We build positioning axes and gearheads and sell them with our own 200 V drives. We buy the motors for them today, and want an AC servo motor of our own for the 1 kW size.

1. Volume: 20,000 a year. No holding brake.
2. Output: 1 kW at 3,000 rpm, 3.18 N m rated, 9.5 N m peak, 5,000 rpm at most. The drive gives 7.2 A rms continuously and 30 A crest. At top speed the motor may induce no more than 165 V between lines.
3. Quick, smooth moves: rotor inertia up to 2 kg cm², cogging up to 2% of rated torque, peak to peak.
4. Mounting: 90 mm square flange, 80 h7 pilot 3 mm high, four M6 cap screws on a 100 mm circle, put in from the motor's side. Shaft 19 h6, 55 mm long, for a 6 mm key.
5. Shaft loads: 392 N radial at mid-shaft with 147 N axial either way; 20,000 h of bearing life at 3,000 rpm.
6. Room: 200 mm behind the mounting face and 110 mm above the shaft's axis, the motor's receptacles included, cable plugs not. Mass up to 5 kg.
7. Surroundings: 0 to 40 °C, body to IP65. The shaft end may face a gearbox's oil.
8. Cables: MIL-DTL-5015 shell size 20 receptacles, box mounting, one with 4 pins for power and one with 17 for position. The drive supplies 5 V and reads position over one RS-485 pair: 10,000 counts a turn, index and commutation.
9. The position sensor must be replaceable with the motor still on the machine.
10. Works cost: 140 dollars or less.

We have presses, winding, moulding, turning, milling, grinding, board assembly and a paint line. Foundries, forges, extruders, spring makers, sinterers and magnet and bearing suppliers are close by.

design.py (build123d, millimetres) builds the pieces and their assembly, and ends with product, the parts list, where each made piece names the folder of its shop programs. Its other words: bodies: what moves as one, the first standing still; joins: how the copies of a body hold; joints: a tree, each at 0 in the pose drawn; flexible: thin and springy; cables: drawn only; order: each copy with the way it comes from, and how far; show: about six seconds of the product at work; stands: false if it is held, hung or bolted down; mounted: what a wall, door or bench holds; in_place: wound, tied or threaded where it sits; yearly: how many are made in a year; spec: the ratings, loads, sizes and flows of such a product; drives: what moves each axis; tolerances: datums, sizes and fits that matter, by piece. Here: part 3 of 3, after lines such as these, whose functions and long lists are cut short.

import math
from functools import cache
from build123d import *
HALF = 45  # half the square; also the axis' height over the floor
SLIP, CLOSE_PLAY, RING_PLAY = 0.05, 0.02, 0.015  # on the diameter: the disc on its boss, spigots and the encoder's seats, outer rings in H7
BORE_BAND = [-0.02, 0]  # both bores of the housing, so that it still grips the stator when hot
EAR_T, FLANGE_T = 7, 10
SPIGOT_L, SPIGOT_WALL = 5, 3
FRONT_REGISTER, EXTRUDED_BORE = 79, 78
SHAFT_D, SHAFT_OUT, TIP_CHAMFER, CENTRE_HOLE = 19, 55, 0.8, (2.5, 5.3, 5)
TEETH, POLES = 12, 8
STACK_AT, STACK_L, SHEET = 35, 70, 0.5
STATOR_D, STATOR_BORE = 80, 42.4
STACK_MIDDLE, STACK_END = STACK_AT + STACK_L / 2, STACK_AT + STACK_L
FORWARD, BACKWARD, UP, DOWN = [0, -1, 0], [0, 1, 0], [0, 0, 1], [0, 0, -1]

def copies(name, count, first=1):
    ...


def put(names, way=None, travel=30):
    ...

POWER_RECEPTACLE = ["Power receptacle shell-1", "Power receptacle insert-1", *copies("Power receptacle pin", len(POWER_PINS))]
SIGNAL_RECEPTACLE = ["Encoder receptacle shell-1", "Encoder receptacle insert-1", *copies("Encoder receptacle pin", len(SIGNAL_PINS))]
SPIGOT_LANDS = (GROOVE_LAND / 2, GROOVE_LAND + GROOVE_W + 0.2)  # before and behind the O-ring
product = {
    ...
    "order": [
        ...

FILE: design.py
        # the outer rings are bonded first; while the hub's glue cures, a weight of 15 N on the front inner ring preloads the pair back to back
        # the detector board is aligned to the turning disc by its signals before its screws, which stand outside the disc, are tightened
        {"group": "encoder", "steps": [
            put("Encoder base-1"), *(put([f"Encoder bearing inner ring-{k}", f"Encoder bearing outer ring-{k}"], BACKWARD, 15) for k in (1, 2)),
            put("@detector", BACKWARD, 10), put("Encoder hub-1", BACKWARD, 30), put("Hub circlip-1", FORWARD, 10), put("Code disc-1", BACKWARD, 38), put(copies("Detector screw", 2), BACKWARD, 15),
            put("Dust ring-1", BACKWARD, 50), put(copies("Board spacer", 3), BACKWARD, 50), put("@main board", BACKWARD, 65), put(copies("Board screw", 3), BACKWARD, 90),
            put("Encoder mount-1", FORWARD, 15), put(copies("Mount screw", 2), FORWARD, 25)]},
        {"group": "power receptacle", "steps": [put(POWER_RECEPTACLE), put(copies("Cup sleeve", 3), DOWN, 10)]},
        {"group": "cap", "steps": [put("Encoder cap-1"), put("Receptacle gasket-2", UP, 35), put(SIGNAL_RECEPTACLE, UP, 55), put(copies("Receptacle screw", 4, 5), UP, 85)]},
        # the stator slides into the hot housing with its back notch on the pin, and has no leads yet
        put("Housing-1"), put("Stator pin-1", UP, 15), put("@stator", BACKWARD, 100),
        # once that is cold, the ring's leads are fed out through the open slot, and the ring is set on the pegs and soldered from behind
        put("Connection ring-1", BACKWARD, 15), {"put": copies("Slot resin", TEETH), "in_place": "poured"}, put("Ring cover-1", BACKWARD, 20),
        put("@rotor", FORWARD, 135), put("@bracket", BACKWARD, 135), put(copies("Tie bolt", 4), FORWARD, 135),
        put("Oil seal-1", FORWARD, 320),
        put("Earth lug-1", UP, 15), put("Lock washer-1", UP, 20), put("Earth screw-1", UP, 30), put("Box gasket-1", UP, 15), put("Power box-1", UP, 20), put(copies("Box screw", 4), UP, 45),
        put("Receptacle gasket-1", UP, 35), put("@power receptacle", UP, 55), put(copies("Receptacle screw", 4), UP, 85),
        # direct current through U and V holds the rotor at its zero; a spanner turns the hub until the commutation signals agree, and holds it while its screw is tightened
        put("@encoder", BACKWARD, 170), put(copies("Mount screw", 2, 3), BACKWARD, 170), put("Hub screw-1", BACKWARD, 260),
        # the plug goes in while the cap is still off
        put("Cap gasket-1", BACKWARD, 290), put("Lead plug-1", UP, 20), put("@cap", BACKWARD, 310), put(copies("Cap screw", 4), BACKWARD, 365),
        put("Key-1", UP, 10), put("Nameplate-1", UP, 10),
    ],
    "show": [{"move": {"shaft": 90}, "seconds": 0.7}, {"move": {"shaft": 180}, "seconds": 0.7}, {"move": {"shaft": -180}, "seconds": 1.4}, {"move": {"shaft": 1080}, "seconds": 3.2, "steady": True}],
    "tolerances": {
        "Housing": {"features": [*({"at": [0, -d / 2, station - FLANGE_T], "size": BORE_BAND} for d, station in ((FRONT_REGISTER, FLANGE_T + SPIGOT_L), (STATOR_D, STACK_MIDDLE))),
                                 {"at": [0, -(FRONT_REGISTER + STATOR_D) / 4, STACK_AT - FLANGE_T], "place": 0.2}]},
        "Front flange": {"features": [{"at": [0, (FRONT_REGISTER - CLOSE_PLAY) / 2, FLANGE_T + land], "size": "h7"} for land in SPIGOT_LANDS]},
        "Rear bracket": {"features": [{"at": [0, (STATOR_D - CLOSE_PLAY) / 2, -land], "size": "h7"} for land in SPIGOT_LANDS]},
    },
    "stands": False,
    "mounted": ["Front flange-1"],
    "spec": {
        "size": [90, 230, 143], "grams": 4500, "volts": 200, "watts": 1000, "ip": 65,
        "mates": [["Front flange-1", "PCD 100"]],
        "loads": [{"on": "Shaft-1", "newtons": 392, "way": [0, 0, -1], "at": [0, -SHAFT_OUT / 2, HALF]}, {"on": "Shaft-1", "newtons": 147, "way": BACKWARD, "at": [0, -SHAFT_OUT, HALF]}, {"joint": "shaft", "newton_metres": 9.5}],
    },
}
